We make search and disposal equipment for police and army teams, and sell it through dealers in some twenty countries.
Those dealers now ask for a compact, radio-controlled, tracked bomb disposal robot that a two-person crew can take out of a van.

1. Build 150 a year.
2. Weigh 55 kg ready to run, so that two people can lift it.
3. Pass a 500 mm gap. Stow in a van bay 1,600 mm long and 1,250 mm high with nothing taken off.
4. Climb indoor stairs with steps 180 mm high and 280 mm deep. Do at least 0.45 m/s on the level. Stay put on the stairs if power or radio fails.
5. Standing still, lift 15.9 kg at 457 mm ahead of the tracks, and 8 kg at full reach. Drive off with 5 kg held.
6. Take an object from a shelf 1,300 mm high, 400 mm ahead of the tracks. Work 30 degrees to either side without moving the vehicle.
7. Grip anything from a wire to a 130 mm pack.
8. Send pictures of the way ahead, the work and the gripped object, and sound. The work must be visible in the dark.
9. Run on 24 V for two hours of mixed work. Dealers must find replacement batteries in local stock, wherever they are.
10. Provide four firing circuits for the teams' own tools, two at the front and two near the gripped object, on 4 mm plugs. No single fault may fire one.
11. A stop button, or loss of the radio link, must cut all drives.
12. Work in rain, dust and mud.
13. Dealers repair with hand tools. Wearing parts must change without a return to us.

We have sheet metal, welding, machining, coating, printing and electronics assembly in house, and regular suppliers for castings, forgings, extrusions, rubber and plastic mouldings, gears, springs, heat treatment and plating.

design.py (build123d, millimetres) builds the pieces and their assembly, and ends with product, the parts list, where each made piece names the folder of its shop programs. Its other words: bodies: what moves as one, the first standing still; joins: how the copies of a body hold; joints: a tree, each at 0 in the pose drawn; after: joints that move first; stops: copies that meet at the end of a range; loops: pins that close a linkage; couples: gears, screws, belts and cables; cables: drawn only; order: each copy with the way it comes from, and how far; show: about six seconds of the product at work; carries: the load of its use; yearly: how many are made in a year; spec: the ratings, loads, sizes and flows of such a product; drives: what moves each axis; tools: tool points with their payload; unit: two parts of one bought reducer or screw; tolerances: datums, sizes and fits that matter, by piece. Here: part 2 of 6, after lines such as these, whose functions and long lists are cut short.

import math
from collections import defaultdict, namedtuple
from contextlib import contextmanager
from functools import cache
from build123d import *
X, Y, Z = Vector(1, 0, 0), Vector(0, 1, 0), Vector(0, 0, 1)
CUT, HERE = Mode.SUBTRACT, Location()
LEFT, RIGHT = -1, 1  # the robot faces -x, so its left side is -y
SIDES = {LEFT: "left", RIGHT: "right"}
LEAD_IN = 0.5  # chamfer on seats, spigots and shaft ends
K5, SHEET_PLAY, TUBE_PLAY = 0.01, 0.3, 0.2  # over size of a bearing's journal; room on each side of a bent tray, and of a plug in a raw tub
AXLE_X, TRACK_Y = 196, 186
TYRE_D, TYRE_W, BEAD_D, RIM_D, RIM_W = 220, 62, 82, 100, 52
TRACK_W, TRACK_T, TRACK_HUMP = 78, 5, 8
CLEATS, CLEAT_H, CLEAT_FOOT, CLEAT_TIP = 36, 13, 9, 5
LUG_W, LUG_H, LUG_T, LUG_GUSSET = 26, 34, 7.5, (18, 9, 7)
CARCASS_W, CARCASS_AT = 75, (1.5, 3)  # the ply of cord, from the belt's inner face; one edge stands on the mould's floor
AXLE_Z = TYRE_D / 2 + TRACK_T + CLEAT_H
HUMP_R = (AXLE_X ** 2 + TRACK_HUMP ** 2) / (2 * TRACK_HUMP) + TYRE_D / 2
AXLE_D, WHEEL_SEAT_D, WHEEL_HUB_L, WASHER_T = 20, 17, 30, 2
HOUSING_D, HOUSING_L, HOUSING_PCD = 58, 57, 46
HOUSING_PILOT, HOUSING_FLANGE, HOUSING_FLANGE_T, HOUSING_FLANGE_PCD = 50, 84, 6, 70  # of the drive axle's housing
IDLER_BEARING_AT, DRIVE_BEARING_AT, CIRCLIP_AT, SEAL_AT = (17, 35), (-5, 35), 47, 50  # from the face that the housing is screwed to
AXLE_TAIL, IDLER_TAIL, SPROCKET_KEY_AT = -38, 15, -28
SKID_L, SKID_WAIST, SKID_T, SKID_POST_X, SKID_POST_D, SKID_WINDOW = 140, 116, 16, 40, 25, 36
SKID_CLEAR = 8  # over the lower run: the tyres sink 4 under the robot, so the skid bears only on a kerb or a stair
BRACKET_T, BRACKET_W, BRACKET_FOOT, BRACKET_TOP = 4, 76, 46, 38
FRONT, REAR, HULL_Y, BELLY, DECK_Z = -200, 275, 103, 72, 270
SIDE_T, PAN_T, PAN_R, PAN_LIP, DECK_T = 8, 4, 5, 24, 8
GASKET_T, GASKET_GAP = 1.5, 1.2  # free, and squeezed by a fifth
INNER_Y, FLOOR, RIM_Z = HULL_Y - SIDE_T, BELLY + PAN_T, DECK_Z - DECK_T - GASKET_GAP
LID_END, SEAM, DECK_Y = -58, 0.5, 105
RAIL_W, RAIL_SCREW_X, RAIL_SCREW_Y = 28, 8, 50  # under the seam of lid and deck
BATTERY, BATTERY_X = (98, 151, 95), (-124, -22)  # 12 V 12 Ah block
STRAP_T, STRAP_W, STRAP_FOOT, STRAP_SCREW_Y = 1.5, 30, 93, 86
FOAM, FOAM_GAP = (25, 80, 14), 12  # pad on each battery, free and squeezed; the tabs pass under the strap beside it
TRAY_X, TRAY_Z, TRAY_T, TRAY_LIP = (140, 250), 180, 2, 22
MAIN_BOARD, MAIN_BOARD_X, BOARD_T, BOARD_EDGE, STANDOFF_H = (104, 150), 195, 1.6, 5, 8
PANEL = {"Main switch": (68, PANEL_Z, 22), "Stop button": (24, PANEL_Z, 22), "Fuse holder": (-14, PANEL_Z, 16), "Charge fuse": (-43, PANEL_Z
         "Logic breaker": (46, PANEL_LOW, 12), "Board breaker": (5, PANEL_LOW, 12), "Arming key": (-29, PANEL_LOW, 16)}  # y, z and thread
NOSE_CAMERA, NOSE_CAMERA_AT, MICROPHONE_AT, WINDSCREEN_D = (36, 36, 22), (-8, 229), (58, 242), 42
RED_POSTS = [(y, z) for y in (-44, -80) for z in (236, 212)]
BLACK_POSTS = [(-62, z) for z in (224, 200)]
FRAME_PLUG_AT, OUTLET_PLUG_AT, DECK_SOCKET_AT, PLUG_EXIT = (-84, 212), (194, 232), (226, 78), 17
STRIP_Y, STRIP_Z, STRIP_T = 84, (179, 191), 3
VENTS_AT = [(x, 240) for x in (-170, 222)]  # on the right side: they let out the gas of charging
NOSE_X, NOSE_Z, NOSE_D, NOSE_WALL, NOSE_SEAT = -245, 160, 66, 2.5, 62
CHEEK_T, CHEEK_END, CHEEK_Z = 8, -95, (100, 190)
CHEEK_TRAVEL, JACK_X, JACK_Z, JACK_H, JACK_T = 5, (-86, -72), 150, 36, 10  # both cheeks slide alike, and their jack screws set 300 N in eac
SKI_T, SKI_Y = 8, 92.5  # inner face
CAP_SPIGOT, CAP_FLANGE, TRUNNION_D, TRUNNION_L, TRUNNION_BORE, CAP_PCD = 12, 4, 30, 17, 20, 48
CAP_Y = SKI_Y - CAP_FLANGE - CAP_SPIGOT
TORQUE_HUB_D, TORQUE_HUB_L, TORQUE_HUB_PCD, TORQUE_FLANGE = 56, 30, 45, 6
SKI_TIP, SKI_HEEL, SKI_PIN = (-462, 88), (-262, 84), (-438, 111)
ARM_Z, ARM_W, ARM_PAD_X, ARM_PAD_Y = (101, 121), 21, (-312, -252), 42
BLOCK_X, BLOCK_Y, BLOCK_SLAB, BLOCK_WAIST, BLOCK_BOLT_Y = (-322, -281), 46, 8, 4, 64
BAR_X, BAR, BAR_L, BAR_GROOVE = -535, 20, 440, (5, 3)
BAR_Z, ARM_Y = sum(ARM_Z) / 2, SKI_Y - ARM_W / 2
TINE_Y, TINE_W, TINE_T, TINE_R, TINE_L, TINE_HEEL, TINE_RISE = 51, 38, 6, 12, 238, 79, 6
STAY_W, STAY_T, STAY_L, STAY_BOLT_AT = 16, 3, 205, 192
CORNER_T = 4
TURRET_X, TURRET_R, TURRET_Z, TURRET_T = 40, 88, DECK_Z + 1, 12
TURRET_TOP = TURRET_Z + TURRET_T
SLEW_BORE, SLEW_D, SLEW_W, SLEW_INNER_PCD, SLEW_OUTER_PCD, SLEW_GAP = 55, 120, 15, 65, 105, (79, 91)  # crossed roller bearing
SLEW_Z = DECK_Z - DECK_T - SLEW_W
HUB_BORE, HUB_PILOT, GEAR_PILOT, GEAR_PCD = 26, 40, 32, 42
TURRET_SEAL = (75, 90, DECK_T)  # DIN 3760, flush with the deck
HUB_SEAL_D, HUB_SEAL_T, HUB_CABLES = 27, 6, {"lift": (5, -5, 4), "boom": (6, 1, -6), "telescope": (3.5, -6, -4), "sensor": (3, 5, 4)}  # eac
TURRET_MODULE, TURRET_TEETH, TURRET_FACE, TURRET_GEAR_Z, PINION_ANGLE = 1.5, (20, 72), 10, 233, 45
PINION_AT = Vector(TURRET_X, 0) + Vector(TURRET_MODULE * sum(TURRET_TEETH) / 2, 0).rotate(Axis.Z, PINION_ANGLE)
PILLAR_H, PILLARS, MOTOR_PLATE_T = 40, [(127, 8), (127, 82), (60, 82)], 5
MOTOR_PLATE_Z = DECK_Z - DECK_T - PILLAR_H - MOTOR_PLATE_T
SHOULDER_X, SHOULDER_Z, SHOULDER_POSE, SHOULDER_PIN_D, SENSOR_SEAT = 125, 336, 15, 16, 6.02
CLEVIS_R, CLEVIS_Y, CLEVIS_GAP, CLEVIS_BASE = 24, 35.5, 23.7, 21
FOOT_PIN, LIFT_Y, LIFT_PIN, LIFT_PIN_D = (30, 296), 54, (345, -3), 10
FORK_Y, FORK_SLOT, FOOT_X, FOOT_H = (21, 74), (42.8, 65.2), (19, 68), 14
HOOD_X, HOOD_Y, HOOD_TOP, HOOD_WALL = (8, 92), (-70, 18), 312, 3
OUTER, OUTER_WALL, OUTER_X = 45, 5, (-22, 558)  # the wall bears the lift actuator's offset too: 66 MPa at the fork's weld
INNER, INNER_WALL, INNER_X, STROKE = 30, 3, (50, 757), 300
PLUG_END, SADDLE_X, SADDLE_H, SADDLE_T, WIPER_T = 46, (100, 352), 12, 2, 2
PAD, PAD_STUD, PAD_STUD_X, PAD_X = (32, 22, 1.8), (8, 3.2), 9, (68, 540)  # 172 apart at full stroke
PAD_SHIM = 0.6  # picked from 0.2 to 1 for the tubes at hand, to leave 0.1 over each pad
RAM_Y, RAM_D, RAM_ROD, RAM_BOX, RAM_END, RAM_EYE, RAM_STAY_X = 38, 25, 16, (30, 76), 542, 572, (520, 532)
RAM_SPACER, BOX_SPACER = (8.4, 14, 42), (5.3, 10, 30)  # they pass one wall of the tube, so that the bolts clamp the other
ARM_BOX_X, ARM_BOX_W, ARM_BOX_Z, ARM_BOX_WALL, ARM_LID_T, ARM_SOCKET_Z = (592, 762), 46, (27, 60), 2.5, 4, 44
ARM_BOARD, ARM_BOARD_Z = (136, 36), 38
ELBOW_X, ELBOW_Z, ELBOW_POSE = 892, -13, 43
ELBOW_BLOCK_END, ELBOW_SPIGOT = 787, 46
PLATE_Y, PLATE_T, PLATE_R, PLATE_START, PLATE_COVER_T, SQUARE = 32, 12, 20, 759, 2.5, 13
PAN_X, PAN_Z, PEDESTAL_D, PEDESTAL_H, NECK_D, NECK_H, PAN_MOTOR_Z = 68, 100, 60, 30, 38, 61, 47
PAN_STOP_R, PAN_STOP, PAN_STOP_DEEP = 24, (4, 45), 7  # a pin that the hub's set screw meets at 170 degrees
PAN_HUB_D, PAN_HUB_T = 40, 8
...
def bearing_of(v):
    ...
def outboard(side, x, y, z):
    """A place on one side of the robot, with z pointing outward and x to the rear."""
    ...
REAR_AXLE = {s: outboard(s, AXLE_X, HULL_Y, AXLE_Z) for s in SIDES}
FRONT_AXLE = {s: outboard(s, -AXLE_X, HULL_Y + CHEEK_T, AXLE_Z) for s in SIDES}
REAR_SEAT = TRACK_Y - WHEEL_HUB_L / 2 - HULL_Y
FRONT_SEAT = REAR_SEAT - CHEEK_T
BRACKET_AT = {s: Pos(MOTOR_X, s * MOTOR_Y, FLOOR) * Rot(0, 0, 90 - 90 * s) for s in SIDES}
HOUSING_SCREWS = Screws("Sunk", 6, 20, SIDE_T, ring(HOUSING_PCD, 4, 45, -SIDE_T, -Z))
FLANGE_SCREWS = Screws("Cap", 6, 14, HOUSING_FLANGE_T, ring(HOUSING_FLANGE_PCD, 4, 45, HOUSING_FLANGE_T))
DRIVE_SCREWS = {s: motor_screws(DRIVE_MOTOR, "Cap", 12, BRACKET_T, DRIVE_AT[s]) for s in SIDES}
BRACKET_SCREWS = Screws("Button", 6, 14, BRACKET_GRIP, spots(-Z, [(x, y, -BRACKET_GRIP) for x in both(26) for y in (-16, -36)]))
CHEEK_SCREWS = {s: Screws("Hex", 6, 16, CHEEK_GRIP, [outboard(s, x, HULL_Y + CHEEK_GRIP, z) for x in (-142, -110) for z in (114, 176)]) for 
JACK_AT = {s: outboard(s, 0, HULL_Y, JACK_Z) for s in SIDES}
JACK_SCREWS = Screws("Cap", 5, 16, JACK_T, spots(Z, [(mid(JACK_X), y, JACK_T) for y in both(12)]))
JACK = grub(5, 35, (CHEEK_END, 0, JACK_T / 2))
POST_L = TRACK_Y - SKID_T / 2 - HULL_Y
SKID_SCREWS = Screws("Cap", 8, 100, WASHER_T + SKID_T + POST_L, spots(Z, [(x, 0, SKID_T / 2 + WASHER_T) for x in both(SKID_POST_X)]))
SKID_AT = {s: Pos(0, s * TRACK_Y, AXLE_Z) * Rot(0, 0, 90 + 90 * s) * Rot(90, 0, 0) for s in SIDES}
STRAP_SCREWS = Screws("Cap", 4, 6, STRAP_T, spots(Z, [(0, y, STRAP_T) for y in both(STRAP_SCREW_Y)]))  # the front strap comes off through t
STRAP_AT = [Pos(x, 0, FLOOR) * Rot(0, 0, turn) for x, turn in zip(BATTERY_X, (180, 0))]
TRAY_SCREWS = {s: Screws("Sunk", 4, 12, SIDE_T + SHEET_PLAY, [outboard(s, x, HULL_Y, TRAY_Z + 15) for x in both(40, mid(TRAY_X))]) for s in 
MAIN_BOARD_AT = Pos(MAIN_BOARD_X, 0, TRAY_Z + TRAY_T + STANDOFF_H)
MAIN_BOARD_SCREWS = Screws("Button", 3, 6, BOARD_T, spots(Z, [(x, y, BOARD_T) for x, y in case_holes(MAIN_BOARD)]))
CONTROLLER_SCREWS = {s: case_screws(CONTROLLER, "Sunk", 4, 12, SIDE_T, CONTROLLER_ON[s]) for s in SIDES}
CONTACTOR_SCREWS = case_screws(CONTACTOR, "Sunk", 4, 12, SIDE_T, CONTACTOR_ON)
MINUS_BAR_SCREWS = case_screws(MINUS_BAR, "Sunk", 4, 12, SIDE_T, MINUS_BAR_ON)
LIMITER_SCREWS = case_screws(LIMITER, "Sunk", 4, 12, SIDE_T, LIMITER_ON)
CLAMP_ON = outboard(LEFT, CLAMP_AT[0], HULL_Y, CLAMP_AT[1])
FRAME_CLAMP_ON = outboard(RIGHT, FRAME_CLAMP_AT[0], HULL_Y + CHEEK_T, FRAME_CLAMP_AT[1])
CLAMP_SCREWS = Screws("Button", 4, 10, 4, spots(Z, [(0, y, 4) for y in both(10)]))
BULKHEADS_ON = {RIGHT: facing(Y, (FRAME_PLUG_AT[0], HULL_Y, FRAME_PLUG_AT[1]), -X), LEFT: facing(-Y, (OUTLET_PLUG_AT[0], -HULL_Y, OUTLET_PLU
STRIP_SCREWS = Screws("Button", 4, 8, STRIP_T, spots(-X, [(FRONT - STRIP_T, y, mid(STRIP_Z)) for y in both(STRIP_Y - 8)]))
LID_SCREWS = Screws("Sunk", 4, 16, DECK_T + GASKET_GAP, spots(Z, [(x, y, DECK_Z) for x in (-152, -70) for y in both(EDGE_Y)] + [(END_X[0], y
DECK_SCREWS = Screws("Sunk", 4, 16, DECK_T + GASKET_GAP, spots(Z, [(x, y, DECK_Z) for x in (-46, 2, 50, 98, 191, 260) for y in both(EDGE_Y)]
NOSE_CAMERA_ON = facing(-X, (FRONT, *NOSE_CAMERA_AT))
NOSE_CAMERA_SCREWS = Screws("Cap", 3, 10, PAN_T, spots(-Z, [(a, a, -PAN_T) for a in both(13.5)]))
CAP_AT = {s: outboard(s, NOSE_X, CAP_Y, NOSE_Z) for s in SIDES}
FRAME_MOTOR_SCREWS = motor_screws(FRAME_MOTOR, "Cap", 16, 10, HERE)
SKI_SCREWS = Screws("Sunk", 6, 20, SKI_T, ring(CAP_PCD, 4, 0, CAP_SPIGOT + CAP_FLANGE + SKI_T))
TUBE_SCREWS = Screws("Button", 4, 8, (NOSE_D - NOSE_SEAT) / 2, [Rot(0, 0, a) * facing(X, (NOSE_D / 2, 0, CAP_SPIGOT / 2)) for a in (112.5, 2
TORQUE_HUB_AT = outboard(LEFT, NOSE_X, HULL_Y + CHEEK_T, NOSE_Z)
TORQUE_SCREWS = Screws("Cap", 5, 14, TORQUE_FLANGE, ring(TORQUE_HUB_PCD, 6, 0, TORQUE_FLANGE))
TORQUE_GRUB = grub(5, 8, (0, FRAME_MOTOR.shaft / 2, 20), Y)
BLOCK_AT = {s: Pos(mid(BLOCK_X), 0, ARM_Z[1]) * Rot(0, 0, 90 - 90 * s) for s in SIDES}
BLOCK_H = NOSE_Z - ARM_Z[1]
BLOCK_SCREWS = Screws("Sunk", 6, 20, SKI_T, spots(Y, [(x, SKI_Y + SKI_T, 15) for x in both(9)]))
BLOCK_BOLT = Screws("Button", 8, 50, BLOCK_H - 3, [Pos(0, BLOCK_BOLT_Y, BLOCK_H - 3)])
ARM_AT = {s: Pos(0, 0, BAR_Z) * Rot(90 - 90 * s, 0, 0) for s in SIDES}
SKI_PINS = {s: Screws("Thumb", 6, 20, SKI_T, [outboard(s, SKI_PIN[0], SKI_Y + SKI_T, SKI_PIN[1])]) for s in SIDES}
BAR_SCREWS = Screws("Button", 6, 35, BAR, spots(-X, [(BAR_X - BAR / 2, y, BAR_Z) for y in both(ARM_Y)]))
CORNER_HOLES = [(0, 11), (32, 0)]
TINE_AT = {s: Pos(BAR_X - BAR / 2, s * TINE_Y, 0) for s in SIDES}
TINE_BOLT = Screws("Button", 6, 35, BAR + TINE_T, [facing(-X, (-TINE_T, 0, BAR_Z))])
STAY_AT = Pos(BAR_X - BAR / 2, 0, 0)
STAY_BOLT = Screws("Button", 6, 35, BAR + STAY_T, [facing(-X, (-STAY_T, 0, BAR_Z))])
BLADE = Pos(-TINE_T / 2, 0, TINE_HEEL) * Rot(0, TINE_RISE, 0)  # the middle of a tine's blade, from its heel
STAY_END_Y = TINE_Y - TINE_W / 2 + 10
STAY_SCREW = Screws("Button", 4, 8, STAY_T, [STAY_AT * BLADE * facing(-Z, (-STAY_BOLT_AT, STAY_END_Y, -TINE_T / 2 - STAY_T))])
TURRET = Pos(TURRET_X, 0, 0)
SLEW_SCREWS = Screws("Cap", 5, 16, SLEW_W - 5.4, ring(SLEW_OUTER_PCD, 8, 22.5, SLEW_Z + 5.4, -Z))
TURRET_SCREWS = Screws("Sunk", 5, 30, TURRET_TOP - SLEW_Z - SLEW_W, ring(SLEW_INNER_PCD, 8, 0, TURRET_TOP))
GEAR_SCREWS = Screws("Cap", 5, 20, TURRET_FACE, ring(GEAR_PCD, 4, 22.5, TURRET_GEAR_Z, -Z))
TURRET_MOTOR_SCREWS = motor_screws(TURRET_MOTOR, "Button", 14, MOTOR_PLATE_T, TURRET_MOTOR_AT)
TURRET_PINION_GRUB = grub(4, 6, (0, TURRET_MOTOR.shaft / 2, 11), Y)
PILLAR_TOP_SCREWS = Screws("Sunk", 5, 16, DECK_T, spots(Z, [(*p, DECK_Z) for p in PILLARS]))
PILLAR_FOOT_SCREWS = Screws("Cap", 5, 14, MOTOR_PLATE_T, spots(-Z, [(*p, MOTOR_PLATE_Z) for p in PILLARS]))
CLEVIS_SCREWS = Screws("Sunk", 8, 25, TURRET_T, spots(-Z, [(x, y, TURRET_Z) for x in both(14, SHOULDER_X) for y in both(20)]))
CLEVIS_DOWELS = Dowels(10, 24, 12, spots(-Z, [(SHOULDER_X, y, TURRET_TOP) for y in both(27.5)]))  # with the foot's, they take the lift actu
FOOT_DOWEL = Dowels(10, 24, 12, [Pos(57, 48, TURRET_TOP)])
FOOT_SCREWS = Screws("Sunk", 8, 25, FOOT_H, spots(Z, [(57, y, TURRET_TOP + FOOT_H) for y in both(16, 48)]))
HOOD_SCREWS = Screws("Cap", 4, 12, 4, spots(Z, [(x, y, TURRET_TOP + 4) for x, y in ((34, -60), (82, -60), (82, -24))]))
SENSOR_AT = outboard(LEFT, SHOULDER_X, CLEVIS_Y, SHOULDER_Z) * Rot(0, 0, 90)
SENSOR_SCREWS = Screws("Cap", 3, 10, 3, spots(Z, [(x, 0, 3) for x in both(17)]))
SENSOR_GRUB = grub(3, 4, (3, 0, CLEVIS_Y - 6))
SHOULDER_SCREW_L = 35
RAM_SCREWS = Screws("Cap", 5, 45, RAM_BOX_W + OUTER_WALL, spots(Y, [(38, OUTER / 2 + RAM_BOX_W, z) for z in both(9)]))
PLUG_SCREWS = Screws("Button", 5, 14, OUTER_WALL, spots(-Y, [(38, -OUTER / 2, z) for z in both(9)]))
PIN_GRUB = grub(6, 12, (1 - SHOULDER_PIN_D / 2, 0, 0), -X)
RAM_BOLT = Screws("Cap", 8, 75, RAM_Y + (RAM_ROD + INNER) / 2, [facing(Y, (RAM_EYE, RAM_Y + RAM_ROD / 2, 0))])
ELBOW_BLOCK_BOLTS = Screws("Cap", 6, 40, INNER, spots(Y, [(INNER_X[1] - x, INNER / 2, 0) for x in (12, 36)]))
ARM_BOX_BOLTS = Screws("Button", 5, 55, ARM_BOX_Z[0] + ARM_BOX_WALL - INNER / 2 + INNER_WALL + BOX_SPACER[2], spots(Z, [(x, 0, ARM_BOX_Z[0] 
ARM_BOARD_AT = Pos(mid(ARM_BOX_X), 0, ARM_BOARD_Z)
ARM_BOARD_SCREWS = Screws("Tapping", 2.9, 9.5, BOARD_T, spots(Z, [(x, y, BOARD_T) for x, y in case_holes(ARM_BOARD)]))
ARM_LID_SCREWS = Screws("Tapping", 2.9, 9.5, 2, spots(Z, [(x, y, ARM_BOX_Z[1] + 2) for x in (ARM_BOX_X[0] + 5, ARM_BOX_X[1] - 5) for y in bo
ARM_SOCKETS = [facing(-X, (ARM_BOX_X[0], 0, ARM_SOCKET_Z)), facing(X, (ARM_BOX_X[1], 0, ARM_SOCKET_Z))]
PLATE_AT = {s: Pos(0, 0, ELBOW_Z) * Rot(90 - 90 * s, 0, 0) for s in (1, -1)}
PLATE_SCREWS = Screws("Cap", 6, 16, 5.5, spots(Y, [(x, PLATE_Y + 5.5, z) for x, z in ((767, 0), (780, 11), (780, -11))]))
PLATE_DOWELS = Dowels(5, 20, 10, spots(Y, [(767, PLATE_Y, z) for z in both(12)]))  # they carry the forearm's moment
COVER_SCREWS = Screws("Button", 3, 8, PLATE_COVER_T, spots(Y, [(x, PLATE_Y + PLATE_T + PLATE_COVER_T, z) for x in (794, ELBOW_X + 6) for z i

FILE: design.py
PAN_GRUB = grub(4, 25, (-flat(PAN_MOTOR.shaft), 0, -PAN_HUB_T / 2), -X)
PAN_STOP_PIN = Dowels(*PAN_STOP, PAN_STOP_DEEP, [Pos(PAN_STOP_R, 0, PEDESTAL_H)])
HEAD_PLATE_SCREWS = Screws("Sunk", 3, 12, HEAD_PLATE_T, spots(-Y, [(x, -HEAD_Y, z) for x in (HEAD_X[0] + 5, HEAD_X[1] - 5) for z in (5, HEAD_H - 5)]))
TILT_MOTOR_AT = facing(-Y, (TILT_X, HEAD_PLATE_T - HEAD_Y, TILT_Z), Z)
TILT_MOTOR_SCREWS = motor_screws(TILT_MOTOR, "Sunk", 10, HEAD_PLATE_T, TILT_MOTOR_AT)
TILT_GRUB = grub(4, 16, (0, CAMERA_Y[1] - 4.5, -flat(TILT_MOTOR.shaft)), -Z)
CAMERA_WALLS = (CAMERA_Y[0] + 3, CAMERA_Y[1] - 4.5)  # middles of the two side walls
CAMERA_BACK_SCREWS = Screws("Button", 3, 8, CAMERA_BACK_T, spots(-X, [(CAMERA_X[0] - CAMERA_BACK_T, y, z) for y in CAMERA_WALLS for z in (-19, 12)]))
ZOOM, ZOOM_AT = (32, 32, 48), facing(X, (CAMERA_X[0], LENS_Y, 0))
ZOOM_SCREWS = case_screws(ZOOM, "Button", 3, 8, CAMERA_BACK_T, ZOOM_AT)
VISOR_SCREWS = Screws("Button", 3, 8, VISOR_T, spots(Z, [(26, y, CAMERA_Z[1] + VISOR_T) for y in CAMERA_WALLS]))
LAMP_SCREWS = Screws("Cap", 3, 10, VISOR_T + 3, spots(Z, [(-18, y, CAMERA_Z[1] + VISOR_T + 3) for y in CAMERA_WALLS]))
LAMP_KNOB_AT = Pos(-18, LAMP_Y, LAMP_Z + 16)

MOUNT_H = RADIO_Z[0] - DECK_Z
MOUNT_SCREWS = Screws("Cap", 6, 12, MOUNT_WALL, spots(Z, [(x, y, DECK_Z + MOUNT_WALL) for x in both(14, mid(MOUNT_X)) for y in (-25, 15)]))
RADIO_BOLTS = Screws("Button", 5, 14, MOUNT_WALL + RADIO_T, spots(-Z, [(x, y, RADIO_Z[0] - MOUNT_WALL) for x in both(14, mid(MOUNT_X)) for y in (-125, -185)]))
RADIO_BACK = RADIO_X[1] + 2 * RADIO_T + 0.5
RADIO_LID_SCREWS = Screws("Button", 3, 6, RADIO_T + SHEET_PLAY, [facing(Y * s, (RADIO_X[1] - 5, y + s * (RADIO_T + SHEET_PLAY), z)) for s, y in zip(SIDES, RADIO_Y) for z in both(60, mid(RADIO_Z))])
MODEM_ON, TRANSMITTER_ON = [facing(-X, (RADIO_BACK - RADIO_T, *p)) for p in (MODEM_AT, TRANSMITTER_AT)]
MODEM_SCREWS, TRANSMITTER_SCREWS = case_screws(MODEM, "Button", 3, 6, RADIO_T, MODEM_ON), case_screws(TRANSMITTER, "Button", 3, 6, RADIO_T, TRANSMITTER_ON)
MAST_BRACKET_AT = [Pos(MAST_X, MAST_Y, RADIO_Z[1]), Pos(MAST_X, MAST_Y, RADIO_Z[1] + MAST_RISE) * Rot(180, 0, 0)]
MAST_HOLE_Y, MAST_CLAMP_Z = -20, both(12, MAST_RISE / 2)
MAST_FOOT_BOLTS = Screws("Button", 4, 12, MAST_BRACKET_T + RADIO_T, spots(Z, [(x, MAST_HOLE_Y, MAST_BRACKET_T) for x in both(10.5)]))
MAST_KNOB = Screws("Knob", 6, 16, 2 * MAST_BRACKET_T, [facing(Y, (0, MAST_BRACKET_T, MAST_CLAMP_Z[1]))])
MAST_BOLT = Screws("Button", 6, 16, 2 * MAST_BRACKET_T, [facing(Y, (0, MAST_BRACKET_T, MAST_CLAMP_Z[0]))])
OUTLET_LEG_SCREWS = Screws("Button", 5, 10, OUTLET_T, [outboard(LEFT, x, HULL_Y + OUTLET_T, OUTLET_LEG + 10) for x in both(22, mid(OUTLET_X) - 2)])
OUTLET_BOX_Y = (OUTLET_Y + OUTLET_T + 0.5, -HULL_Y - OUTLET_T - 8)
OUTLET_BOX_SCREWS = Screws("Tapping", 2.9, 9.5, OUTLET_T, spots(Z, [(x, y, OUTLET_Z[1]) for x in (OUTLET_X[0] + 7, OUTLET_X[1] - 13) for y in (OUTLET_BOX_Y[0] + 9, OUTLET_BOX_Y[1] - 6)]))
OUTLET_SOCKET_ON = facing(-X, (OUTLET_X[0] + 2, mid(OUTLET_BOX_Y), 292))
OUTLET_SOCKET_SCREWS = Screws("Tapping", 2.9, 9.5, 2, spots(Z, [(x, y, 2) for x in both(10) for y in both(10)]))
OUTLET_SWITCH_ON = Pos(OUTLET_SWITCH_X, mid(OUTLET_BOX_Y), OUTLET_Z[1])
RADIO_GLAND_ON = facing(Y, (RADIO_GLAND_AT[0], RADIO_Y[1], RADIO_GLAND_AT[1]))
DECK_SOCKET_ON = facing(Z, (*DECK_SOCKET_AT, DECK_Z), -Y)


# ======== Hull
def hull_side(side):
    with BuildPart() as plate:
        slab(outline((FRONT, BELLY, PAN_R + PAN_T), (REAR, BELLY, PAN_R + PAN_T), (REAR, RIM_Z), (FRONT, RIM_Z)), "Y", (side * INNER_Y, side * HULL_Y))
        holes(HOUSING_PILOT, SIDE_T, [REAR_AXLE[side]])
        for screws in (TRAY_SCREWS[side], CONTROLLER_SCREWS[side]):
            drill(screws)
        for screws in (FLANGE_SCREWS.at(REAR_AXLE[side]), SKID_SCREWS.at(SKID_AT[side]), CHEEK_SCREWS[side], JACK_SCREWS.at(JACK_AT[side])):
            tap(screws, SIDE_T)
        for screws in (LID_SCREWS, DECK_SCREWS):
            tap(screws._replace(places=[p for p in screws.places if side * p.position.Y > INNER_Y]))
        holes(12, SIDE_T, [BULKHEADS_ON[side]])  # M12 x 1.5 for a connector
        if side == LEFT:
            drill(CONTACTOR_SCREWS)
            drill(MINUS_BAR_SCREWS)
            tap(OUTLET_LEG_SCREWS, SIDE_T)
            tap(CLAMP_SCREWS.at(CLAMP_ON), SIDE_T)
        else:
            drill(LIMITER_SCREWS)
            holes(12, SIDE_T, [outboard(side, x, HULL_Y, z) for x, z in VENTS_AT])
    return plate.part


def make_left_hull_side():
    return hull_side(LEFT)


def make_right_hull_side():
    return hull_side(RIGHT)


def make_hull_pan():
    front, rear, low, high = FRONT + PAN_T / 2, REAR - PAN_T / 2, BELLY + PAN_T / 2, RIM_Z - PAN_T / 2
    with BuildPart() as pan:
        slab(folded(PAN_T, PAN_R, (FRONT + PAN_LIP, high), (front, high), (front, low), (rear, low), (rear, high), (REAR - PAN_LIP, high)), "Y", both(INNER_Y))
        for screws in (LID_SCREWS, DECK_SCREWS):
            tap(screws._replace(places=[p for p in screws.places if abs(p.position.Y) < INNER_Y]), PAN_T)
        tap(STRAP_SCREWS.at(*STRAP_AT), PAN_T)
        tap(STRIP_SCREWS, PAN_T)
        for p in BRACKET_SCREWS.at(*BRACKET_AT.values()).places:  # slots that tension the chains
            block(both(6.5, p.position.X), both(3.3, p.position.Y), (BELLY, FLOOR), 3.3, mode=CUT)
        drill(NOSE_CAMERA_SCREWS.at(NOSE_CAMERA_ON))
        rod(8.4, "X", (FRONT, FRONT + PAN_T), NOSE_CAMERA_AT, MICROPHONE_AT, *RED_POSTS, *BLACK_POSTS, mode=CUT)
        for y, z, d in PANEL.values():
            rod(d + 0.4, "X", (REAR - PAN_T, REAR), (y, z), mode=CUT)
    return pan.part


def make_nose_strip():
    with BuildPart() as strip:
        block((FRONT - STRIP_T, FRONT), both(STRIP_Y), STRIP_Z, 2, "X")
        drill(STRIP_SCREWS)
    return strip.part


def make_hull_rail():
    with BuildPart() as rail:
        block(both(RAIL_W / 2, LID_END), both(INNER_Y), (RIM_Z - SIDE_T, RIM_Z))
        for screws in (LID_SCREWS, DECK_SCREWS):
            tap(screws._replace(places=[p for p in screws.places if abs(p.position.Y) < INNER_Y]), SIDE_T)
    return rail.part


def make_hull_gasket():
    thick, rail = both(GASKET_T / 2, RIM_Z + GASKET_GAP / 2), both(RAIL_W / 2, LID_END)
    with BuildPart() as gasket:
        block((FRONT + PAN_R + PAN_T, REAR - PAN_R - PAN_T), both(HULL_Y), thick)
        for opening in ((FRONT + PAN_LIP, rail[0]), (rail[1], REAR - PAN_LIP)):
            block(opening, both(INNER_Y), thick, 3, mode=CUT)
        holes(CLEARANCE[4], DECK_T + 2 * GASKET_T, LID_SCREWS.places + DECK_SCREWS.places)
    return gasket.part


def make_lid():
    with BuildPart() as lid:
        slab(outline((FRONT, -DECK_Y, 4), (LID_END - SEAM, -DECK_Y), (LID_END - SEAM, DECK_Y), (FRONT, DECK_Y, 4)), "Z", (DECK_Z - DECK_T, DECK_Z))
        drill(LID_SCREWS)
    return lid.part


def make_deck():
    thick = (DECK_Z - DECK_T, DECK_Z)
    with BuildPart() as deck:
        slab(outline((LID_END, -DECK_Y), (REAR, -DECK_Y, 4), (REAR, DECK_Y, 4), (LID_END, DECK_Y)), "Z", thick)
        block((OUTLET_X[0] - 1, OUTLET_X[1] + 1), (-DECK_Y, 0.3 - HULL_Y), thick, mode=CUT)  # the outlet hood's leg passes
        seat(TURRET_SEAL[1], DECK_T, Pos(TURRET_X, 0, DECK_Z))
        rod(16.4, "Z", thick, DECK_SOCKET_AT, mode=CUT)
        drill(DECK_SCREWS)
        drill(PILLAR_TOP_SCREWS)
        tap(SLEW_SCREWS.at(TURRET), DECK_T)
        tap(MOUNT_SCREWS, DECK_T)
    return deck.part


def make_battery_strap():
    leg, low, high = BATTERY[1] / 2 + STRAP_T, STRAP_T / 2, BATTERY[2] + FOAM_GAP + STRAP_T / 2
    with BuildPart() as strap:
        slab(folded(STRAP_T, STRAP_T, (-STRAP_FOOT, low), (-leg, low), (-leg, high), (leg, high), (leg, low), (STRAP_FOOT, low)), "X", both(STRAP_W / 2))
        end = BATTERY[0] / 2 + STRAP_T / 2 + 0.1
        slab(folded(STRAP_T, STRAP_T, (0, high), (end, high), (end, high - FOAM_GAP - 14)), "Y", both(10))  # hooks over the battery's end
        drill(STRAP_SCREWS)
    return strap.part


def make_board_tray():
    wall, low = INNER_Y - TRAY_T / 2 - SHEET_PLAY, TRAY_Z + TRAY_T / 2
    with BuildPart() as tray:
        slab(folded(TRAY_T, TRAY_T, (-wall, TRAY_Z + TRAY_LIP), (-wall, low), (wall, low), (wall, TRAY_Z + TRAY_LIP)), "X", TRAY_X)
        for side in SIDES:
            clinch(TRAY_SCREWS[side], TRAY_T)
        holes(CLINCH[3][0], TRAY_T, MAIN_BOARD_SCREWS.at(MAIN_BOARD_AT).down(BOARD_T + STANDOFF_H))
        block(both(30, MAIN_BOARD_X), both(50), (TRAY_Z, TRAY_Z + TRAY_T), 10, mode=CUT)  # air to the board's underside
    return tray.part


def bare_board(size):
    with BuildPart() as board:
        block(both(size[0] / 2), both(size[1] / 2), (0, BOARD_T))
        rod(3.2, "Z", (0, BOARD_T), *case_holes(size), mode=CUT)
    return board.part


def make_main_board():
    return bare_board(MAIN_BOARD)


def make_arm_board():
    return bare_board(ARM_BOARD)


def make_nose_camera_shell():
    wide, high, deep = NOSE_CAMERA
    with BuildPart() as shell:
        block(both(wide / 2), both(high / 2), (0, deep), 5)
        chamfer(shell.edges().group_by(Axis.Z)[-1], 1.5)
        rod(25, "Z", (0, deep - 4), mode=CUT)
        seat(13, 4, Pos(0, 0, deep))
        tap(NOSE_CAMERA_SCREWS)
    return shell.part


# ======== Running gear
def housing_bore(first):
    """An axle housing's inside, from its mouth down to the first bearing's shoulder."""
    bore, (groove, wide) = SEATS["6004"], CIRCLIP_GROOVE
    return (bore, HOUSING_L, 1), (bore, CIRCLIP_AT + wide), (groove, CIRCLIP_AT + wide), (groove, CIRCLIP_AT), (bore, CIRCLIP_AT), (bore, first), (36, first)


def make_axle_housing():
    with BuildPart() as housing:
        lathe((36, 0, LEAD_IN), (HOUSING_D, 0, 1), (HOUSING_D, HOUSING_L, 2), *housing_bore(IDLER_BEARING_AT[0]))
        tap(HOUSING_SCREWS)
    return housing.part


def make_drive_housing():
    pilot = HOUSING_PILOT - 0.2
    with BuildPart() as housing:
        lathe((36, -SIDE_T, LEAD_IN), (pilot, -SIDE_T, 1), (pilot, 0), (HOUSING_FLANGE, 0, LEAD_IN), (HOUSING_FLANGE, HOUSING_FLANGE_T, 1), (HOUSING_D - 4, HOUSING_FLANGE_T), (HOUSING_D - 4, HOUSING_L, 2), *housing_bore(DRIVE_BEARING_AT[0]))
        drill(FLANGE_SCREWS)
    return housing.part


def make_jack_block():
    with BuildPart() as jack:
        block(JACK_X, both(JACK_H / 2), (0, JACK_T), 2)
        rod(JACK.d, "X", JACK_X, (0, JACK_T / 2), mode=CUT)
        drill(JACK_SCREWS)
    return jack.part


def axle(tail, bearings, shoulder, driven):
    collar, end, d = (bearings[0] + BEARINGS["6004"][2], bearings[1]), shoulder + WHEEL_HUB_L - 0.5, AXLE_D + K5
    with BuildPart() as shaft:
        lathe((0, tail), (d, tail, 1), (d, collar[0]), (25, collar[0]), (25, collar[1]), (d, collar[1]), (d, shoulder, LEAD_IN), (WHEEL_SEAT_D - 0.02, shoulder), (WHEEL_SEAT_D - 0.02, end, LEAD_IN), (0, end))
        thread(8, 17, [Pos(0, 0, end)])
        keyseat(WHEEL_SEAT_D, 5, 22, shoulder + WHEEL_HUB_L / 2 - 1)
        if driven:
            keyseat(AXLE_D, 6, 16, SPROCKET_KEY_AT + 1)
    return shaft.part


def make_drive_axle():
    return axle(AXLE_TAIL, DRIVE_BEARING_AT, REAR_SEAT, True)


def make_idler_axle():
    return axle(IDLER_TAIL, IDLER_BEARING_AT, FRONT_SEAT, False)


def make_motor_bracket():
    middle = BRACKET_T / 2
    with BuildPart() as bracket:
        slab(folded(BRACKET_T, PAN_R, (-BRACKET_FOOT, middle), (middle, middle), (middle, AXLE_Z - FLOOR + BRACKET_TOP)), "X", both(BRACKET_W / 2))
        rod(DRIVE_MOTOR.boss + 0.4, "Y", (0, BRACKET_T), (0, AXLE_Z - FLOOR), mode=CUT)
        drill(DRIVE_SCREWS[RIGHT].within(BRACKET_AT[RIGHT]))
        clinch(BRACKET_SCREWS, BRACKET_T)
    return bracket.part


def track_line(out=0):
    """The belt's inner face, or a line so far outside it: a lower run, two wheels and the humped upper run."""
    r, centre = TYRE_D / 2 + out, Vector(0, TYRE_D / 2 + TRACK_HUMP - HUMP_R)
    top = [Vector(x, 0) + (Vector(x, 0) - centre).normalized() * r for x in both(AXLE_X)]
    return Wire([Edge.make_line((-AXLE_X, -r), (AXLE_X, -r)), Edge.make_three_point_arc((AXLE_X, -r), (AXLE_X + r, 0), top[1]), Edge.make_three_point_arc(top[1], (0, r + TRACK_HUMP), top[0]), Edge.make_three_point_arc(top[0], (-AXLE_X - r, 0), (-AXLE_X, -r))])


@cache
def cleat_places():
    """A place on the belt's inner face for each cleat, with y pointing into the loop."""
    line = track_line()
    return [Location(line @ t, bearing_of(line % t)) for t in [(k + 0.2) / CLEATS for k in range(CLEATS)]]


def guide_lug(span):
    """A tongue that keeps the belt on the tyre."""
    with BuildPart() as lug:
        slab(outline((-LUG_W / 2, -2), (LUG_W / 2, -2), (LUG_W / 2 - 2, LUG_H, 8), (2 - LUG_W / 2, LUG_H, 8)), "Z", span)
    return lug.part


def lug_gusset(side):
    """It stiffens a lug's root, under the tyre's shoulder."""
    (wide, high, long), face = LUG_GUSSET, side * (TRACK_W / 2 - LUG_T)
    with BuildPart() as gusset:
        slab(outline((-2, face), (high, face), (0, face - side * long), (-2, face - side * long)), "X", both(wide / 2))
    return gusset.part


def make_track_carcass():
    with BuildPart() as carcass:
        slab(Face(track_line(CARCASS_AT[1]), [track_line(CARCASS_AT[0])]), "Z", (-TRACK_W / 2, CARCASS_W - TRACK_W / 2))
    return carcass.part


@cache
def make_track():
    half, tip = TRACK_W / 2, -TRACK_T - CLEAT_H
    cleat = Solid.extrude(Pos(0, 0, -half) * outline((-CLEAT_FOOT / 2, -TRACK_T + 1), (-CLEAT_TIP / 2, tip), (CLEAT_TIP / 2, tip), (CLEAT_FOOT / 2, -TRACK_T + 1)), Z * TRACK_W)
    lugs = {s: guide_lug((s * half, s * (half - LUG_T))) + lug_gusset(s) for s in (1, -1)}
    carcass = make_track_carcass()
    with BuildPart() as track:
        slab(Face(track_line(TRACK_T), [track_line()]), "Z", both(half))
        with Locations(*cleat_places()):
            add(cleat)
        with Locations(*cleat_places()[0::2]):
            add(lugs[1])
        with Locations(*cleat_places()[1::2]):  # staggered, so that the mould opens straight
            add(lugs[-1])
        add(carcass, mode=CUT)
    return track.part


def make_track_skid():
    low, high = SKID_CLEAR - TYRE_D / 2, TYRE_D / 2 + TRACK_HUMP - 0.3
    right = [(30, low, 100), (SKID_L / 2, low + 8, 10), (SKID_WAIST / 2, 0, 120), (SKID_L / 2, high - 8, 10), (30, high - 0.3, 100)]
    with BuildPart() as skid:
        slab(outline(*right, *[(-x, y, r) for x, y, r in right[::-1]]), "Z", both(SKID_T / 2))
        for y in both(52):
            block(both(SKID_WINDOW / 2), both(SKID_WINDOW / 2 + 4, y), both(SKID_T / 2), 7, mode=CUT)
        drill(SKID_SCREWS)
    return skid.part


def make_skid_post():
    with BuildPart() as post:
        lathe((8.5, 0), (SKID_POST_D, 0, LEAD_IN), (SKID_POST_D, POST_L, LEAD_IN), (8.5, POST_L))
    return post.part

# ======== Front frame
def nose_cheek(side):
    r = 12
    with BuildPart() as cheek:
        slab(wrapped((NOSE_X, NOSE_Z, 31), (-AXLE_X, AXLE_Z, 33), (CHEEK_END - r, CHEEK_Z[0] + r, r), (CHEEK_END - r, CHEEK_Z[1] - r, r)), "Y", (side * HULL_Y, side * (HULL_Y + CHEEK_T)))
        seat(TRUNNION_D + 4, CHEEK_T, facing(-Y * side, (NOSE_X, side * HULL_Y, NOSE_Z)))
        drill(HOUSING_SCREWS.at(FRONT_AXLE[side]))
        for p in CHEEK_SCREWS[side].places:  # slots that tension the track
            block(both(CHEEK_TRAVEL + 3.3, p.position.X), (side * HULL_Y, side * (HULL_Y + CHEEK_T)), both(3.3, p.position.Z), 3.3, "Y", CUT)
        tap(TORQUE_SCREWS.at(TORQUE_HUB_AT) if side == LEFT else CLAMP_SCREWS.at(FRAME_CLAMP_ON), CHEEK_T)
    return cheek.part


def make_left_nose_cheek():
    return nose_cheek(LEFT)


def make_right_nose_cheek():
    return nose_cheek(RIGHT)


def make_nose_tube():
    end, bore = CAP_Y + CAP_SPIGOT, NOSE_D - 2 * NOSE_WALL
    with BuildPart() as tube:
        rod(NOSE_D, "Z", both(end))
        rod(bore, "Z", both(end), mode=CUT)
        for way in (Z, -Z):
            seat(NOSE_SEAT, CAP_SPIGOT + 1, facing(way, way * end))
        holes(CLEARANCE[4], NOSE_WALL + 1, TUBE_SCREWS.at(*CAP_AT.values()).within(NOSE_TUBE_AT).places)
    return tube.part


def make_nose_cap():
    spigot, face, boss = NOSE_SEAT - 0.1, CAP_SPIGOT + CAP_FLANGE, FRAME_MOTOR.boss + 0.05
    with BuildPart() as cap:
        lathe((boss, 0, LEAD_IN), (spigot, 0, 1), (spigot, CAP_SPIGOT), (NOSE_D, CAP_SPIGOT), (NOSE_D, face), (TRUNNION_D - 0.04, face), (TRUNNION_D - 0.04, face + TRUNNION_L, 1), (TRUNNION_BORE, face + TRUNNION_L, 1), (TRUNNION_BORE, 3), (boss, 3))
        drill(FRAME_MOTOR_SCREWS, face - FRAME_MOTOR_SCREWS.grip)
        tap(SKI_SCREWS, face)
        tap(TUBE_SCREWS)
    return cap.part


def make_torque_hub():
    with BuildPart() as hub:
        lathe((FRAME_MOTOR.shaft, 0, LEAD_IN), (TORQUE_HUB_D, 0), (TORQUE_HUB_D, TORQUE_FLANGE, LEAD_IN), (32, TORQUE_FLANGE), (32, TORQUE_HUB_L, 1), (FRAME_MOTOR.shaft, TORQUE_HUB_L))
        keyway(FRAME_MOTOR.shaft, KEY_W[FRAME_MOTOR.shaft], (0, TORQUE_HUB_L))
        drill(TORQUE_SCREWS)
        grub_hole(TORQUE_GRUB, 1)
    return hub.part


def ski(side):
    thick = (side * SKI_Y, side * (SKI_Y + SKI_T))
    with BuildPart() as plate:
        slab(wrapped((*SKI_TIP, 14), (*SKI_HEEL, 16), (SKI_HEEL[0], 146, 20)), "Y", thick)
        rod(NOSE_D, "Y", thick, (NOSE_X, NOSE_Z))
        rod(22, "Y", thick, SKI_PIN)
        if side == RIGHT:  # a horn that meets the hull if the frame is forced past its upward travel
            slab(outline((-312, 145), (-256, 145), (-256, 208, 3), (-272, 208, 3), (-274, 184, 4), (-312, 178, 3)), "Y", thick)
        slab(wrapped((-378, 92, 5), (-286, 92, 9), (-289, 110, 10)), "Y", thick, CUT)
        rod(TRUNNION_D + 0.3, "Y", thick, (NOSE_X, NOSE_Z), mode=CUT)
        for screws in (SKI_SCREWS.at(CAP_AT[side]), BLOCK_SCREWS.at(BLOCK_AT[side]), SKI_PINS[side]):
            drill(screws)
    return plate.part


def make_left_ski():
    return ski(LEFT)


def make_right_ski():
    return ski(RIGHT)


def make_frame_block():
    half = (BLOCK_X[1] - BLOCK_X[0]) / 2
    with BuildPart() as clamp:
        block(both(half - BLOCK_WAIST), (BLOCK_Y + 2 * BLOCK_WAIST, SKI_Y), (0, BLOCK_H - BLOCK_SLAB), 1)
        block(both(half), (BLOCK_Y, SKI_Y), (BLOCK_H - BLOCK_SLAB, BLOCK_H), 1)
        holes(27, BLOCK_H - BLOCK_BOLT.grip, BLOCK_BOLT.down(BLOCK_BOLT.grip - BLOCK_H))
        drill(BLOCK_BOLT)
        tap(BLOCK_SCREWS)
    return clamp.part


def make_frame_arm():
    nose, inner = BAR_X + BAR / 2, SKI_Y - ARM_W
    with BuildPart() as arm:
        slab(outline((nose, inner), (ARM_PAD_X[0], inner, 7), (ARM_PAD_X[0], ARM_PAD_Y, 2), (ARM_PAD_X[1], ARM_PAD_Y, 2), (ARM_PAD_X[1], SKI_Y, 2), (nose, SKI_Y)), "Z", both(BAR / 2))
        tap(BLOCK_BOLT.at(BLOCK_AT[RIGHT]).within(ARM_AT[RIGHT]), BAR)
        tap(SKI_PINS[RIGHT].within(ARM_AT[RIGHT]), ARM_W)
        tap(BAR_SCREWS._replace(places=BAR_SCREWS.places[1:]).within(ARM_AT[RIGHT]))
        holes(5, BAR, [Pos(BAR_X + CORNER_HOLES[1][0], ARM_Y, BAR / 2)])
    return arm.part


def bar_section():
    """A square with a groove along each face, as (x, z)."""
    half, (wide, deep) = BAR / 2, BAR_GROOVE
    side = [(half, -half + 1), (half, -wide / 2), (half - deep, -wide / 2 + 0.5), (half - deep, wide / 2 - 0.5), (half, wide / 2), (half, half - 1)]
    return [(round(p.X, 3), round(p.Y, 3)) for a in (0, 90, 180, 270) for p in [Vector(q).rotate(Axis.Z, a) for q in side]]


def make_crossbar():
    with BuildPart() as bar:
        slab(outline(*bar_section()), "Y", both(BAR_L / 2))
        rod(CLEARANCE[6], "X", both(BAR / 2), *[(y, 0) for y in (0, *both(TINE_Y), *both(ARM_Y))], mode=CUT)
        rod(5, "Z", both(BAR / 2), *[(0, y) for y in both(ARM_Y + CORNER_HOLES[0][1])], mode=CUT)
    return bar.part


def make_corner_plate():
    with BuildPart() as plate:
        slab(outline((-BAR / 2, -ARM_W / 2, 2), (40, -ARM_W / 2, 2), (40, ARM_W / 2, 2), (BAR / 2, 20, 2), (-BAR / 2, 20, 2)), "Z", both(CORNER_T / 2))
        rod(CLEARANCE[5], "Z", both(CORNER_T / 2), *CORNER_HOLES, mode=CUT)
    return plate.part


def blade_line(t, drop, long):
    """The centre line of a strip that hangs from the crossbar and runs forward, so far under a tine's middle."""
    end, way = point(BLADE, -long, 0, -drop), heading(BLADE, X)
    heel = end + way * ((-t / 2 - end.X) / way.X)
    return (-t / 2, ARM_Z[1]), (heel.X, heel.Z), (end.X, end.Z)


def make_tine():
    with BuildPart() as tine:
        slab(folded(TINE_T, TINE_R, *blade_line(TINE_T, 0, TINE_L)), "Y", both(TINE_W / 2))
        drill(TINE_BOLT)
        tap(STAY_SCREW.within(TINE_AT[RIGHT]), TINE_T)
    return tine.part


def make_tine_stay():
    drop, start = (TINE_T + STAY_T) / 2, -20
    under = BLADE * Pos(0, 0, -drop - STAY_T / 2)
    with BuildPart() as stay:
        slab(folded(STAY_T, STAY_T + 1, *blade_line(STAY_T, drop, -start)), "Y", both(STAY_W / 2))
        extrude(under * outline((start, -STAY_W / 2), (start, STAY_W / 2), (-STAY_L, STAY_END_Y + 10, 4), (-STAY_L, STAY_END_Y - 4, 4)), STAY_T, dir=heading(BLADE, Z))
        extrude(under * wrapped((-34, 3.3, 2.2), (-150, 0.77 * STAY_END_Y - 1.4, 1.6)), STAY_T, dir=heading(BLADE, Z), mode=CUT)
        drill(STAY_BOLT)
        drill(STAY_SCREW.within(STAY_AT))
    return stay.part


# ======== Turret and shoulder
def make_turret_hub():
    gear, top = TURRET_GEAR_Z + TURRET_FACE, SLEW_Z + SLEW_W
    with BuildPart() as hub:
        lathe((HUB_BORE, gear - 5, LEAD_IN), (GEAR_PILOT - 0.04, gear - 5, LEAD_IN), (GEAR_PILOT - 0.04, gear), (SLEW_BORE - 0.03, gear, 1), (SLEW_BORE - 0.03, top), (TURRET_SEAL[0], top, LEAD_IN), (TURRET_SEAL[0], TURRET_Z, LEAD_IN), (HUB_PILOT - 0.04, TURRET_Z), (HUB_PILOT - 0.04, TURRET_Z + 5, LEAD_IN), (HUB_BORE, TURRET_Z + 5, 1))
        drill(TURRET_SCREWS, head=False)
        tap(GEAR_SCREWS)
    return hub.part


def make_harness_seal():
    thick = (TURRET_Z + 3 - HUB_SEAL_T, TURRET_Z + 3)
    with BuildPart() as seal:
        rod(HUB_SEAL_D, "Z", thick)
        for d, x, y in HUB_CABLES.values():
            rod(d, "Z", thick, (x, y), mode=CUT)
            slab(Pos(x, y) * Rot(0, 0, bearing_of(Vector(x, y))) * oblong((0, HUB_SEAL_D), both(0.3)), "Z", thick, CUT)  # a slit that takes the cable in, and closes in the bore
    return seal.part


def make_turret_gear():
    with BuildPart() as gear:
        slab(teeth(TURRET_MODULE, TURRET_TEETH[1]), "Z", (TURRET_GEAR_Z, TURRET_GEAR_Z + TURRET_FACE))
        seat(GEAR_PILOT, TURRET_FACE, Pos(0, 0, TURRET_GEAR_Z + TURRET_FACE))
        drill(GEAR_SCREWS)
    return gear.part


def pinion(module, count, face, hub_d, hub, bore, screw):
    """A small spur gear with a hub and a set screw, and a keyway where the motor's shaft has a key."""
    span = (min(face + hub), max(face + hub))
    with BuildPart() as gear:
        slab(teeth(module, count), "Z", face)
        rod(hub_d, "Z", hub)
        seat(bore, span[1] - span[0], facing(-Z, (0, 0, span[0])))
        if bore in KEY_W:
            keyway(bore, KEY_W[bore], span)
        grub_hole(screw)
    return gear.part


def make_turret_pinion():
    low = TURRET_GEAR_Z - MOTOR_PLATE_Z - 1
    return pinion(TURRET_MODULE, TURRET_TEETH[0], (low, low + TURRET_FACE + 2), 26, (MOTOR_PLATE_T + 1, low), TURRET_MOTOR.shaft, TURRET_PINION_GRUB)


def make_turret_motor_plate():  # it shifts on its three screws to set the gears' backlash
    thick = (MOTOR_PLATE_Z, MOTOR_PLATE_Z + MOTOR_PLATE_T)
    with BuildPart() as plate:
        slab(wrapped(*[(*p, 8) for p in PILLARS], (64, 22, 8)), "Z", thick)
        rod(TURRET_MOTOR.boss + 0.3, "Z", thick, (PINION_AT.X, PINION_AT.Y), mode=CUT)
        drill(TURRET_MOTOR_SCREWS)
        drill(PILLAR_FOOT_SCREWS)
    return plate.part


def make_turret_plate():
    thick = (TURRET_Z, TURRET_TOP)
    with BuildPart() as plate:
        slab(wrapped((TURRET_X, 0, TURRET_R), (SHOULDER_X + 15, -26, 14), (SHOULDER_X + 15, 26, 14)), "Z", thick)
        block((-TURRET_R, FOOT_X[0] - 1), (31, 2 * TURRET_R), thick, 10, mode=CUT)  # room for the lift actuator
        seat(HUB_PILOT, TURRET_T, facing(-Z, (TURRET_X, 0, TURRET_Z)))
        drill(TURRET_SCREWS.at(TURRET))
        drill(CLEVIS_SCREWS)
        ream(CLEVIS_DOWELS, TURRET_T)
        holes(FOOT_DOWEL.tight, TURRET_T, FOOT_DOWEL.places)
        tap(FOOT_SCREWS, TURRET_T)
        tap(HOOD_SCREWS, TURRET_T)
    return plate.part


def make_shoulder_clevis():
    x, top = both(CLEVIS_R, SHOULDER_X), SHOULDER_Z + CLEVIS_R
    with BuildPart() as clevis:
        slab(outline((x[0], TURRET_TOP), (x[1], TURRET_TOP), (x[1], top, CLEVIS_R), (x[0], top, CLEVIS_R)), "Y", both(CLEVIS_Y))
        block(x, both(CLEVIS_GAP), (TURRET_TOP + CLEVIS_BASE, top), mode=CUT)
        rod(SHOULDER_PIN_D + 2, "Y", both(CLEVIS_Y), (SHOULDER_X, SHOULDER_Z), mode=CUT)
        tap(CLEVIS_SCREWS)
        ream(CLEVIS_DOWELS)
        tap(SENSOR_SCREWS.at(SENSOR_AT), CLEVIS_Y - CLEVIS_GAP)
    return clevis.part


def shoulder_screw_hole(place):
    """For an ISO 7379 screw across a fork: reamed for the shoulder, tapped beyond it."""
    holes(LIFT_PIN_D, SHOULDER_SCREW_L, [place])
    holes(8, FORK_Y[1] - FORK_Y[0] + 1, [place])


def make_lift_foot():
    (x0, x1), ear, deck = FOOT_X, FOOT_PIN[0] - FOOT_X[0], TURRET_TOP + FOOT_H
    with BuildPart() as foot:
        slab(outline((x0, TURRET_TOP), (x1, TURRET_TOP), (x1, deck), (x0 + 25, deck, 6.5), (x0 + 17.5, FOOT_PIN[1] + ear, ear), (x0, FOOT_PIN[1] + ear, ear)), "Y", FORK_Y)
        block((0, FOOT_PIN[0] + 15), FORK_SLOT, (TURRET_TOP, SHOULDER_Z), 4.5, mode=CUT)
        shoulder_screw_hole(facing(Y, (FOOT_PIN[0], FORK_Y[1], FOOT_PIN[1])))
        drill(FOOT_SCREWS)
        ream(FOOT_DOWEL, FOOT_H)
    return foot.part


def make_turret_hood():
    def section(w):
        return outline((HOOD_X[0] + w, TURRET_TOP), (HOOD_X[1] - w, TURRET_TOP), (HOOD_X[1] - w, HOOD_TOP - w, 9 - w), (HOOD_X[0] + 18 + w / 2, HOOD_TOP - w, 24 - w), (HOOD_X[0] + w, TURRET_TOP + 9 - w / 3, 8 - w))

    with BuildPart() as hood:
        slab(section(0), "Y", HOOD_Y)
        slab(section(HOOD_WALL), "Y", (HOOD_Y[0] + HOOD_WALL, HOOD_Y[1] - HOOD_WALL), CUT)
        rod(13, "Z", (TURRET_TOP, HOOD_TOP - 2), *[(p.position.X, p.position.Y) for p in HOOD_SCREWS.places])
        drill(HOOD_SCREWS, HOOD_TOP - TURRET_TOP)
        block((70, 87), (HOOD_Y[1] - HOOD_WALL, HOOD_Y[1]), (TURRET_TOP - 9, HOOD_TOP - 8), 8, "Y", CUT)  # the harness leaves
    return hood.part


def make_shoulder_pin():
    d = SHOULDER_PIN_D - 0.02
    with BuildPart() as pin:
        lathe((0, -CLEVIS_Y), (d, -CLEVIS_Y, 1), (d, CLEVIS_Y - 0.5, 1), (SENSOR_SEAT, CLEVIS_Y - 0.5), (SENSOR_SEAT, CLEVIS_Y - 12), (0, CLEVIS_Y - 12))
        block((SHOULDER_PIN_D / 2 - 1, SHOULDER_PIN_D), both(d), both(5), mode=CUT)
        grub_hole(SENSOR_GRUB)
    return pin.part


# ======== Boom
PAD_WAYS = (Y, Z, -Y, -Z)
PADS = {"inner": [facing(n, X * PAD_X[0] + n * INNER / 2) for n in PAD_WAYS], "outer": [facing(-n, X * PAD_X[1] + n * (OUTER / 2 - OUTER_WALL)) for n in PAD_WAYS]}
NOSE_TUBE_AT = facing(Y, (NOSE_X, 0, NOSE_Z))


def square_tube(size, wall, span, pads):
    block(span, both(size / 2), both(size / 2))
    block(span, both(size / 2 - wall), both(size / 2 - wall), mode=CUT)
    holes(PAD_STUD[0], wall, [p * Pos(x, 0, 0) for p in pads for x in both(PAD_STUD_X)])


def make_outer_boom():
    with BuildPart() as tube:
        square_tube(OUTER, OUTER_WALL, OUTER_X, PADS["outer"])
        for way in (Z, -Z, -Y):  # the studs' holes are chamfered where the actuator doesn't cover them
            for x in both(PAD_STUD_X, PAD_X[1]):
                seat(PAD_STUD[0], OUTER_WALL, facing(way, X * x + way * OUTER / 2))
        rod(SHOULDER_PIN_D, "Y", both(OUTER / 2), mode=CUT)
        drill(RAM_SCREWS)
        drill(PLUG_SCREWS)
    return tube.part


def make_inner_boom():
    with BuildPart() as tube:
        square_tube(INNER, INNER_WALL, INNER_X, PADS["inner"])
        for bolts in (RAM_BOLT, ELBOW_BLOCK_BOLTS, ARM_BOX_BOLTS):
            drill(bolts)
        holes(RAM_SPACER[1] + 0.2, INNER_WALL, [facing(Y, (RAM_EYE, INNER / 2, 0))])
        holes(BOX_SPACER[1] + 0.2, INNER_WALL, spots(-Z, [(p.position.X, 0, -INNER / 2) for p in ARM_BOX_BOLTS.places]))
    return tube.part


def make_slide_pad():
    d, long = PAD_STUD[0] + 0.06, PAD_STUD[1]
    with BuildPart() as pad:
        block(both(PAD[0] / 2), both(PAD[1] / 2), (0, PAD[2]), 3)
        for x in both(PAD_STUD_X):
            lathe((0, -long), (d, -long, LEAD_IN), (d, 0), (0, 0), at=Pos(x, 0, 0))
    return pad.part


def make_pad_shim():
    with BuildPart() as shim:
        block(both(PAD[0] / 2), both(PAD[1] / 2), (0, PAD_SHIM), 3)
        rod(PAD_STUD[0] + 0.4, "Z", (0, PAD_SHIM), *[(x, 0) for x in both(PAD_STUD_X)], mode=CUT)
    return shim.part


def make_boom_wiper():  # keeps grit from the pads
    thick = (OUTER_X[1], OUTER_X[1] + WIPER_T)
    with BuildPart() as wiper:
        block(thick, both(OUTER / 2 - 1), both(OUTER / 2 - 1), 1, "X")
        block(thick, both(INNER / 2), both(INNER / 2), mode=CUT)
    return wiper.part


def make_boom_plug():
    half = OUTER / 2 - OUTER_WALL - TUBE_PLAY
    with BuildPart() as plug:
        block((OUTER_X[0], PLUG_END), both(half), both(half), 1, "X")
        chamfer(plug.edges().group_by(Axis.X)[-1], 0.8)
        rod(SHOULDER_PIN_D, "Y", both(half), mode=CUT)
        tap(RAM_SCREWS)
        tap(PLUG_SCREWS)
        grub_hole(PIN_GRUB)
    return plug.part


def make_boom_saddle():
    top = OUTER / 2 + SADDLE_T
    with BuildPart() as saddle:
        block(SADDLE_X, both(top), (top - SADDLE_H, top))
        block(SADDLE_X, both(OUTER / 2), (0, OUTER / 2), mode=CUT)
    return saddle.part


def make_lift_fork():
    r, (x, z) = 13, LIFT_PIN
    with BuildPart() as fork:
        slab(outline((x - r, z - r, r), (x + 42, z - r, 2), (x + 42, z + r, 2), (x - r, z + r, r)), "Y", (-FORK_Y[1], -OUTER / 2))
        block((x - 30, x + 17), [-y for y in FORK_SLOT[::-1]], both(r + 1, z), mode=CUT)
        shoulder_screw_hole(facing(-Y, (x, -FORK_Y[1], z)))
    return fork.part


def make_ram_stay():
    r = RAM_D / 2 + 3
    with BuildPart() as stay:
        slab(outline((OUTER / 2, -r), (RAM_Y + r, -r, r), (RAM_Y + r, r, r), (OUTER / 2, r)), "X", RAM_STAY_X)
        seat(RAM_D + 0.4, RAM_STAY_X[1] - RAM_STAY_X[0], facing(-X, (RAM_STAY_X[0], RAM_Y, 0)))
    return stay.part


def make_arm_box():
    half, (low, high), w = ARM_BOX_W / 2, ARM_BOX_Z, ARM_BOX_WALL
    centres = lambda screws: [(p.position.X, p.position.Y) for p in screws.places]
    with BuildPart() as box:
        block(ARM_BOX_X, both(half), ARM_BOX_Z, 4)
        block((ARM_BOX_X[0] + w, ARM_BOX_X[1] - w), both(half - w), (low + w, high), 2, mode=CUT)
        rod(20, "Z", (INNER / 2, low), *centres(ARM_BOX_BOLTS))
        rod(7, "Z", (low + w, high), *centres(ARM_LID_SCREWS))
        rod(7, "Z", (low + w, ARM_BOARD_Z), *centres(ARM_BOARD_SCREWS.at(ARM_BOARD_AT)))
        drill(ARM_BOX_BOLTS)
        holes(2.3, 9.5, ARM_LID_SCREWS.down(ARM_LID_SCREWS.grip) + ARM_BOARD_SCREWS.at(ARM_BOARD_AT).down(BOARD_T))
        for d, place in zip((22.5, 16.5), ARM_SOCKETS):
            holes(d, w, [place])
        rod(2.5, "Z", (low, low + w), (ARM_BOX_X[0] + 12, 0), mode=CUT)  # drain
    return box.part


def make_arm_box_lid():
    top, inset = ARM_BOX_Z[1], ARM_BOX_WALL + 0.4
    with BuildPart() as lid:
        block(ARM_BOX_X, both(ARM_BOX_W / 2), (top, top + ARM_LID_T), 4)
        chamfer(lid.edges().group_by(Axis.Z)[-1], 0.8)
        for s in (1, -1):  # lips that turn rain away from the board
            block((ARM_BOX_X[0] + 10, ARM_BOX_X[1] - 10), both(0.75, s * (ARM_BOX_W / 2 - inset - 0.75)), (top - 3, top))
            block(both(0.75, mid(ARM_BOX_X) + s * ((ARM_BOX_X[1] - ARM_BOX_X[0]) / 2 - inset - 0.75)), both(ARM_BOX_W / 2 - 10), (top - 3, top))
        drill(ARM_LID_SCREWS, ARM_LID_T - ARM_LID_SCREWS.grip)
    return lid.part


def make_elbow_block():
    half = INNER / 2 - INNER_WALL - TUBE_PLAY
    with BuildPart() as end:
        block((INNER_X[1], ELBOW_BLOCK_END), both(PLATE_Y), (ELBOW_Z - PLATE_R, INNER / 2))
        block((INNER_X[1] - ELBOW_SPIGOT, INNER_X[1]), both(half), both(half), 1, "X")
        chamfer(end.edges().group_by(Axis.X)[0], 0.8)
        drill(ELBOW_BLOCK_BOLTS)
        tap(PLATE_SCREWS.at(*PLATE_AT.values()))
        ream(PLATE_DOWELS._replace(places=[at * p for at in PLATE_AT.values() for p in PLATE_DOWELS.places]))
    return end.part


def elbow_plate_outline(inset):
    r = PLATE_R - inset
    return outline((PLATE_START + inset, -r, 14 - inset), (ELBOW_X + r, -r, r), (ELBOW_X + r, r, r), (PLATE_START + inset, r, 14 - inset))


def make_elbow_plate():
    with BuildPart() as plate:
        slab(elbow_plate_outline(0), "Y", (PLATE_Y, PLATE_Y + PLATE_T))
        chamfer(plate.edges().group_by(Axis.Y)[-1], 1)
        block(both(SQUARE / 2 + 0.02, ELBOW_X), (PLATE_Y, PLATE_Y + PLATE_T), both(SQUARE / 2 + 0.02), mode=CUT)
        drill(PLATE_SCREWS, PLATE_T - PLATE_SCREWS.grip)
        ream(PLATE_DOWELS, PLATE_T)
        tap(COVER_SCREWS)
    return plate.part


def make_elbow_plate_cover():
    with BuildPart() as cover:
        slab(elbow_plate_outline(1.5), "Y", (PLATE_Y + PLATE_T, PLATE_Y + PLATE_T + PLATE_COVER_T))
        drill(COVER_SCREWS)
    return cover.part
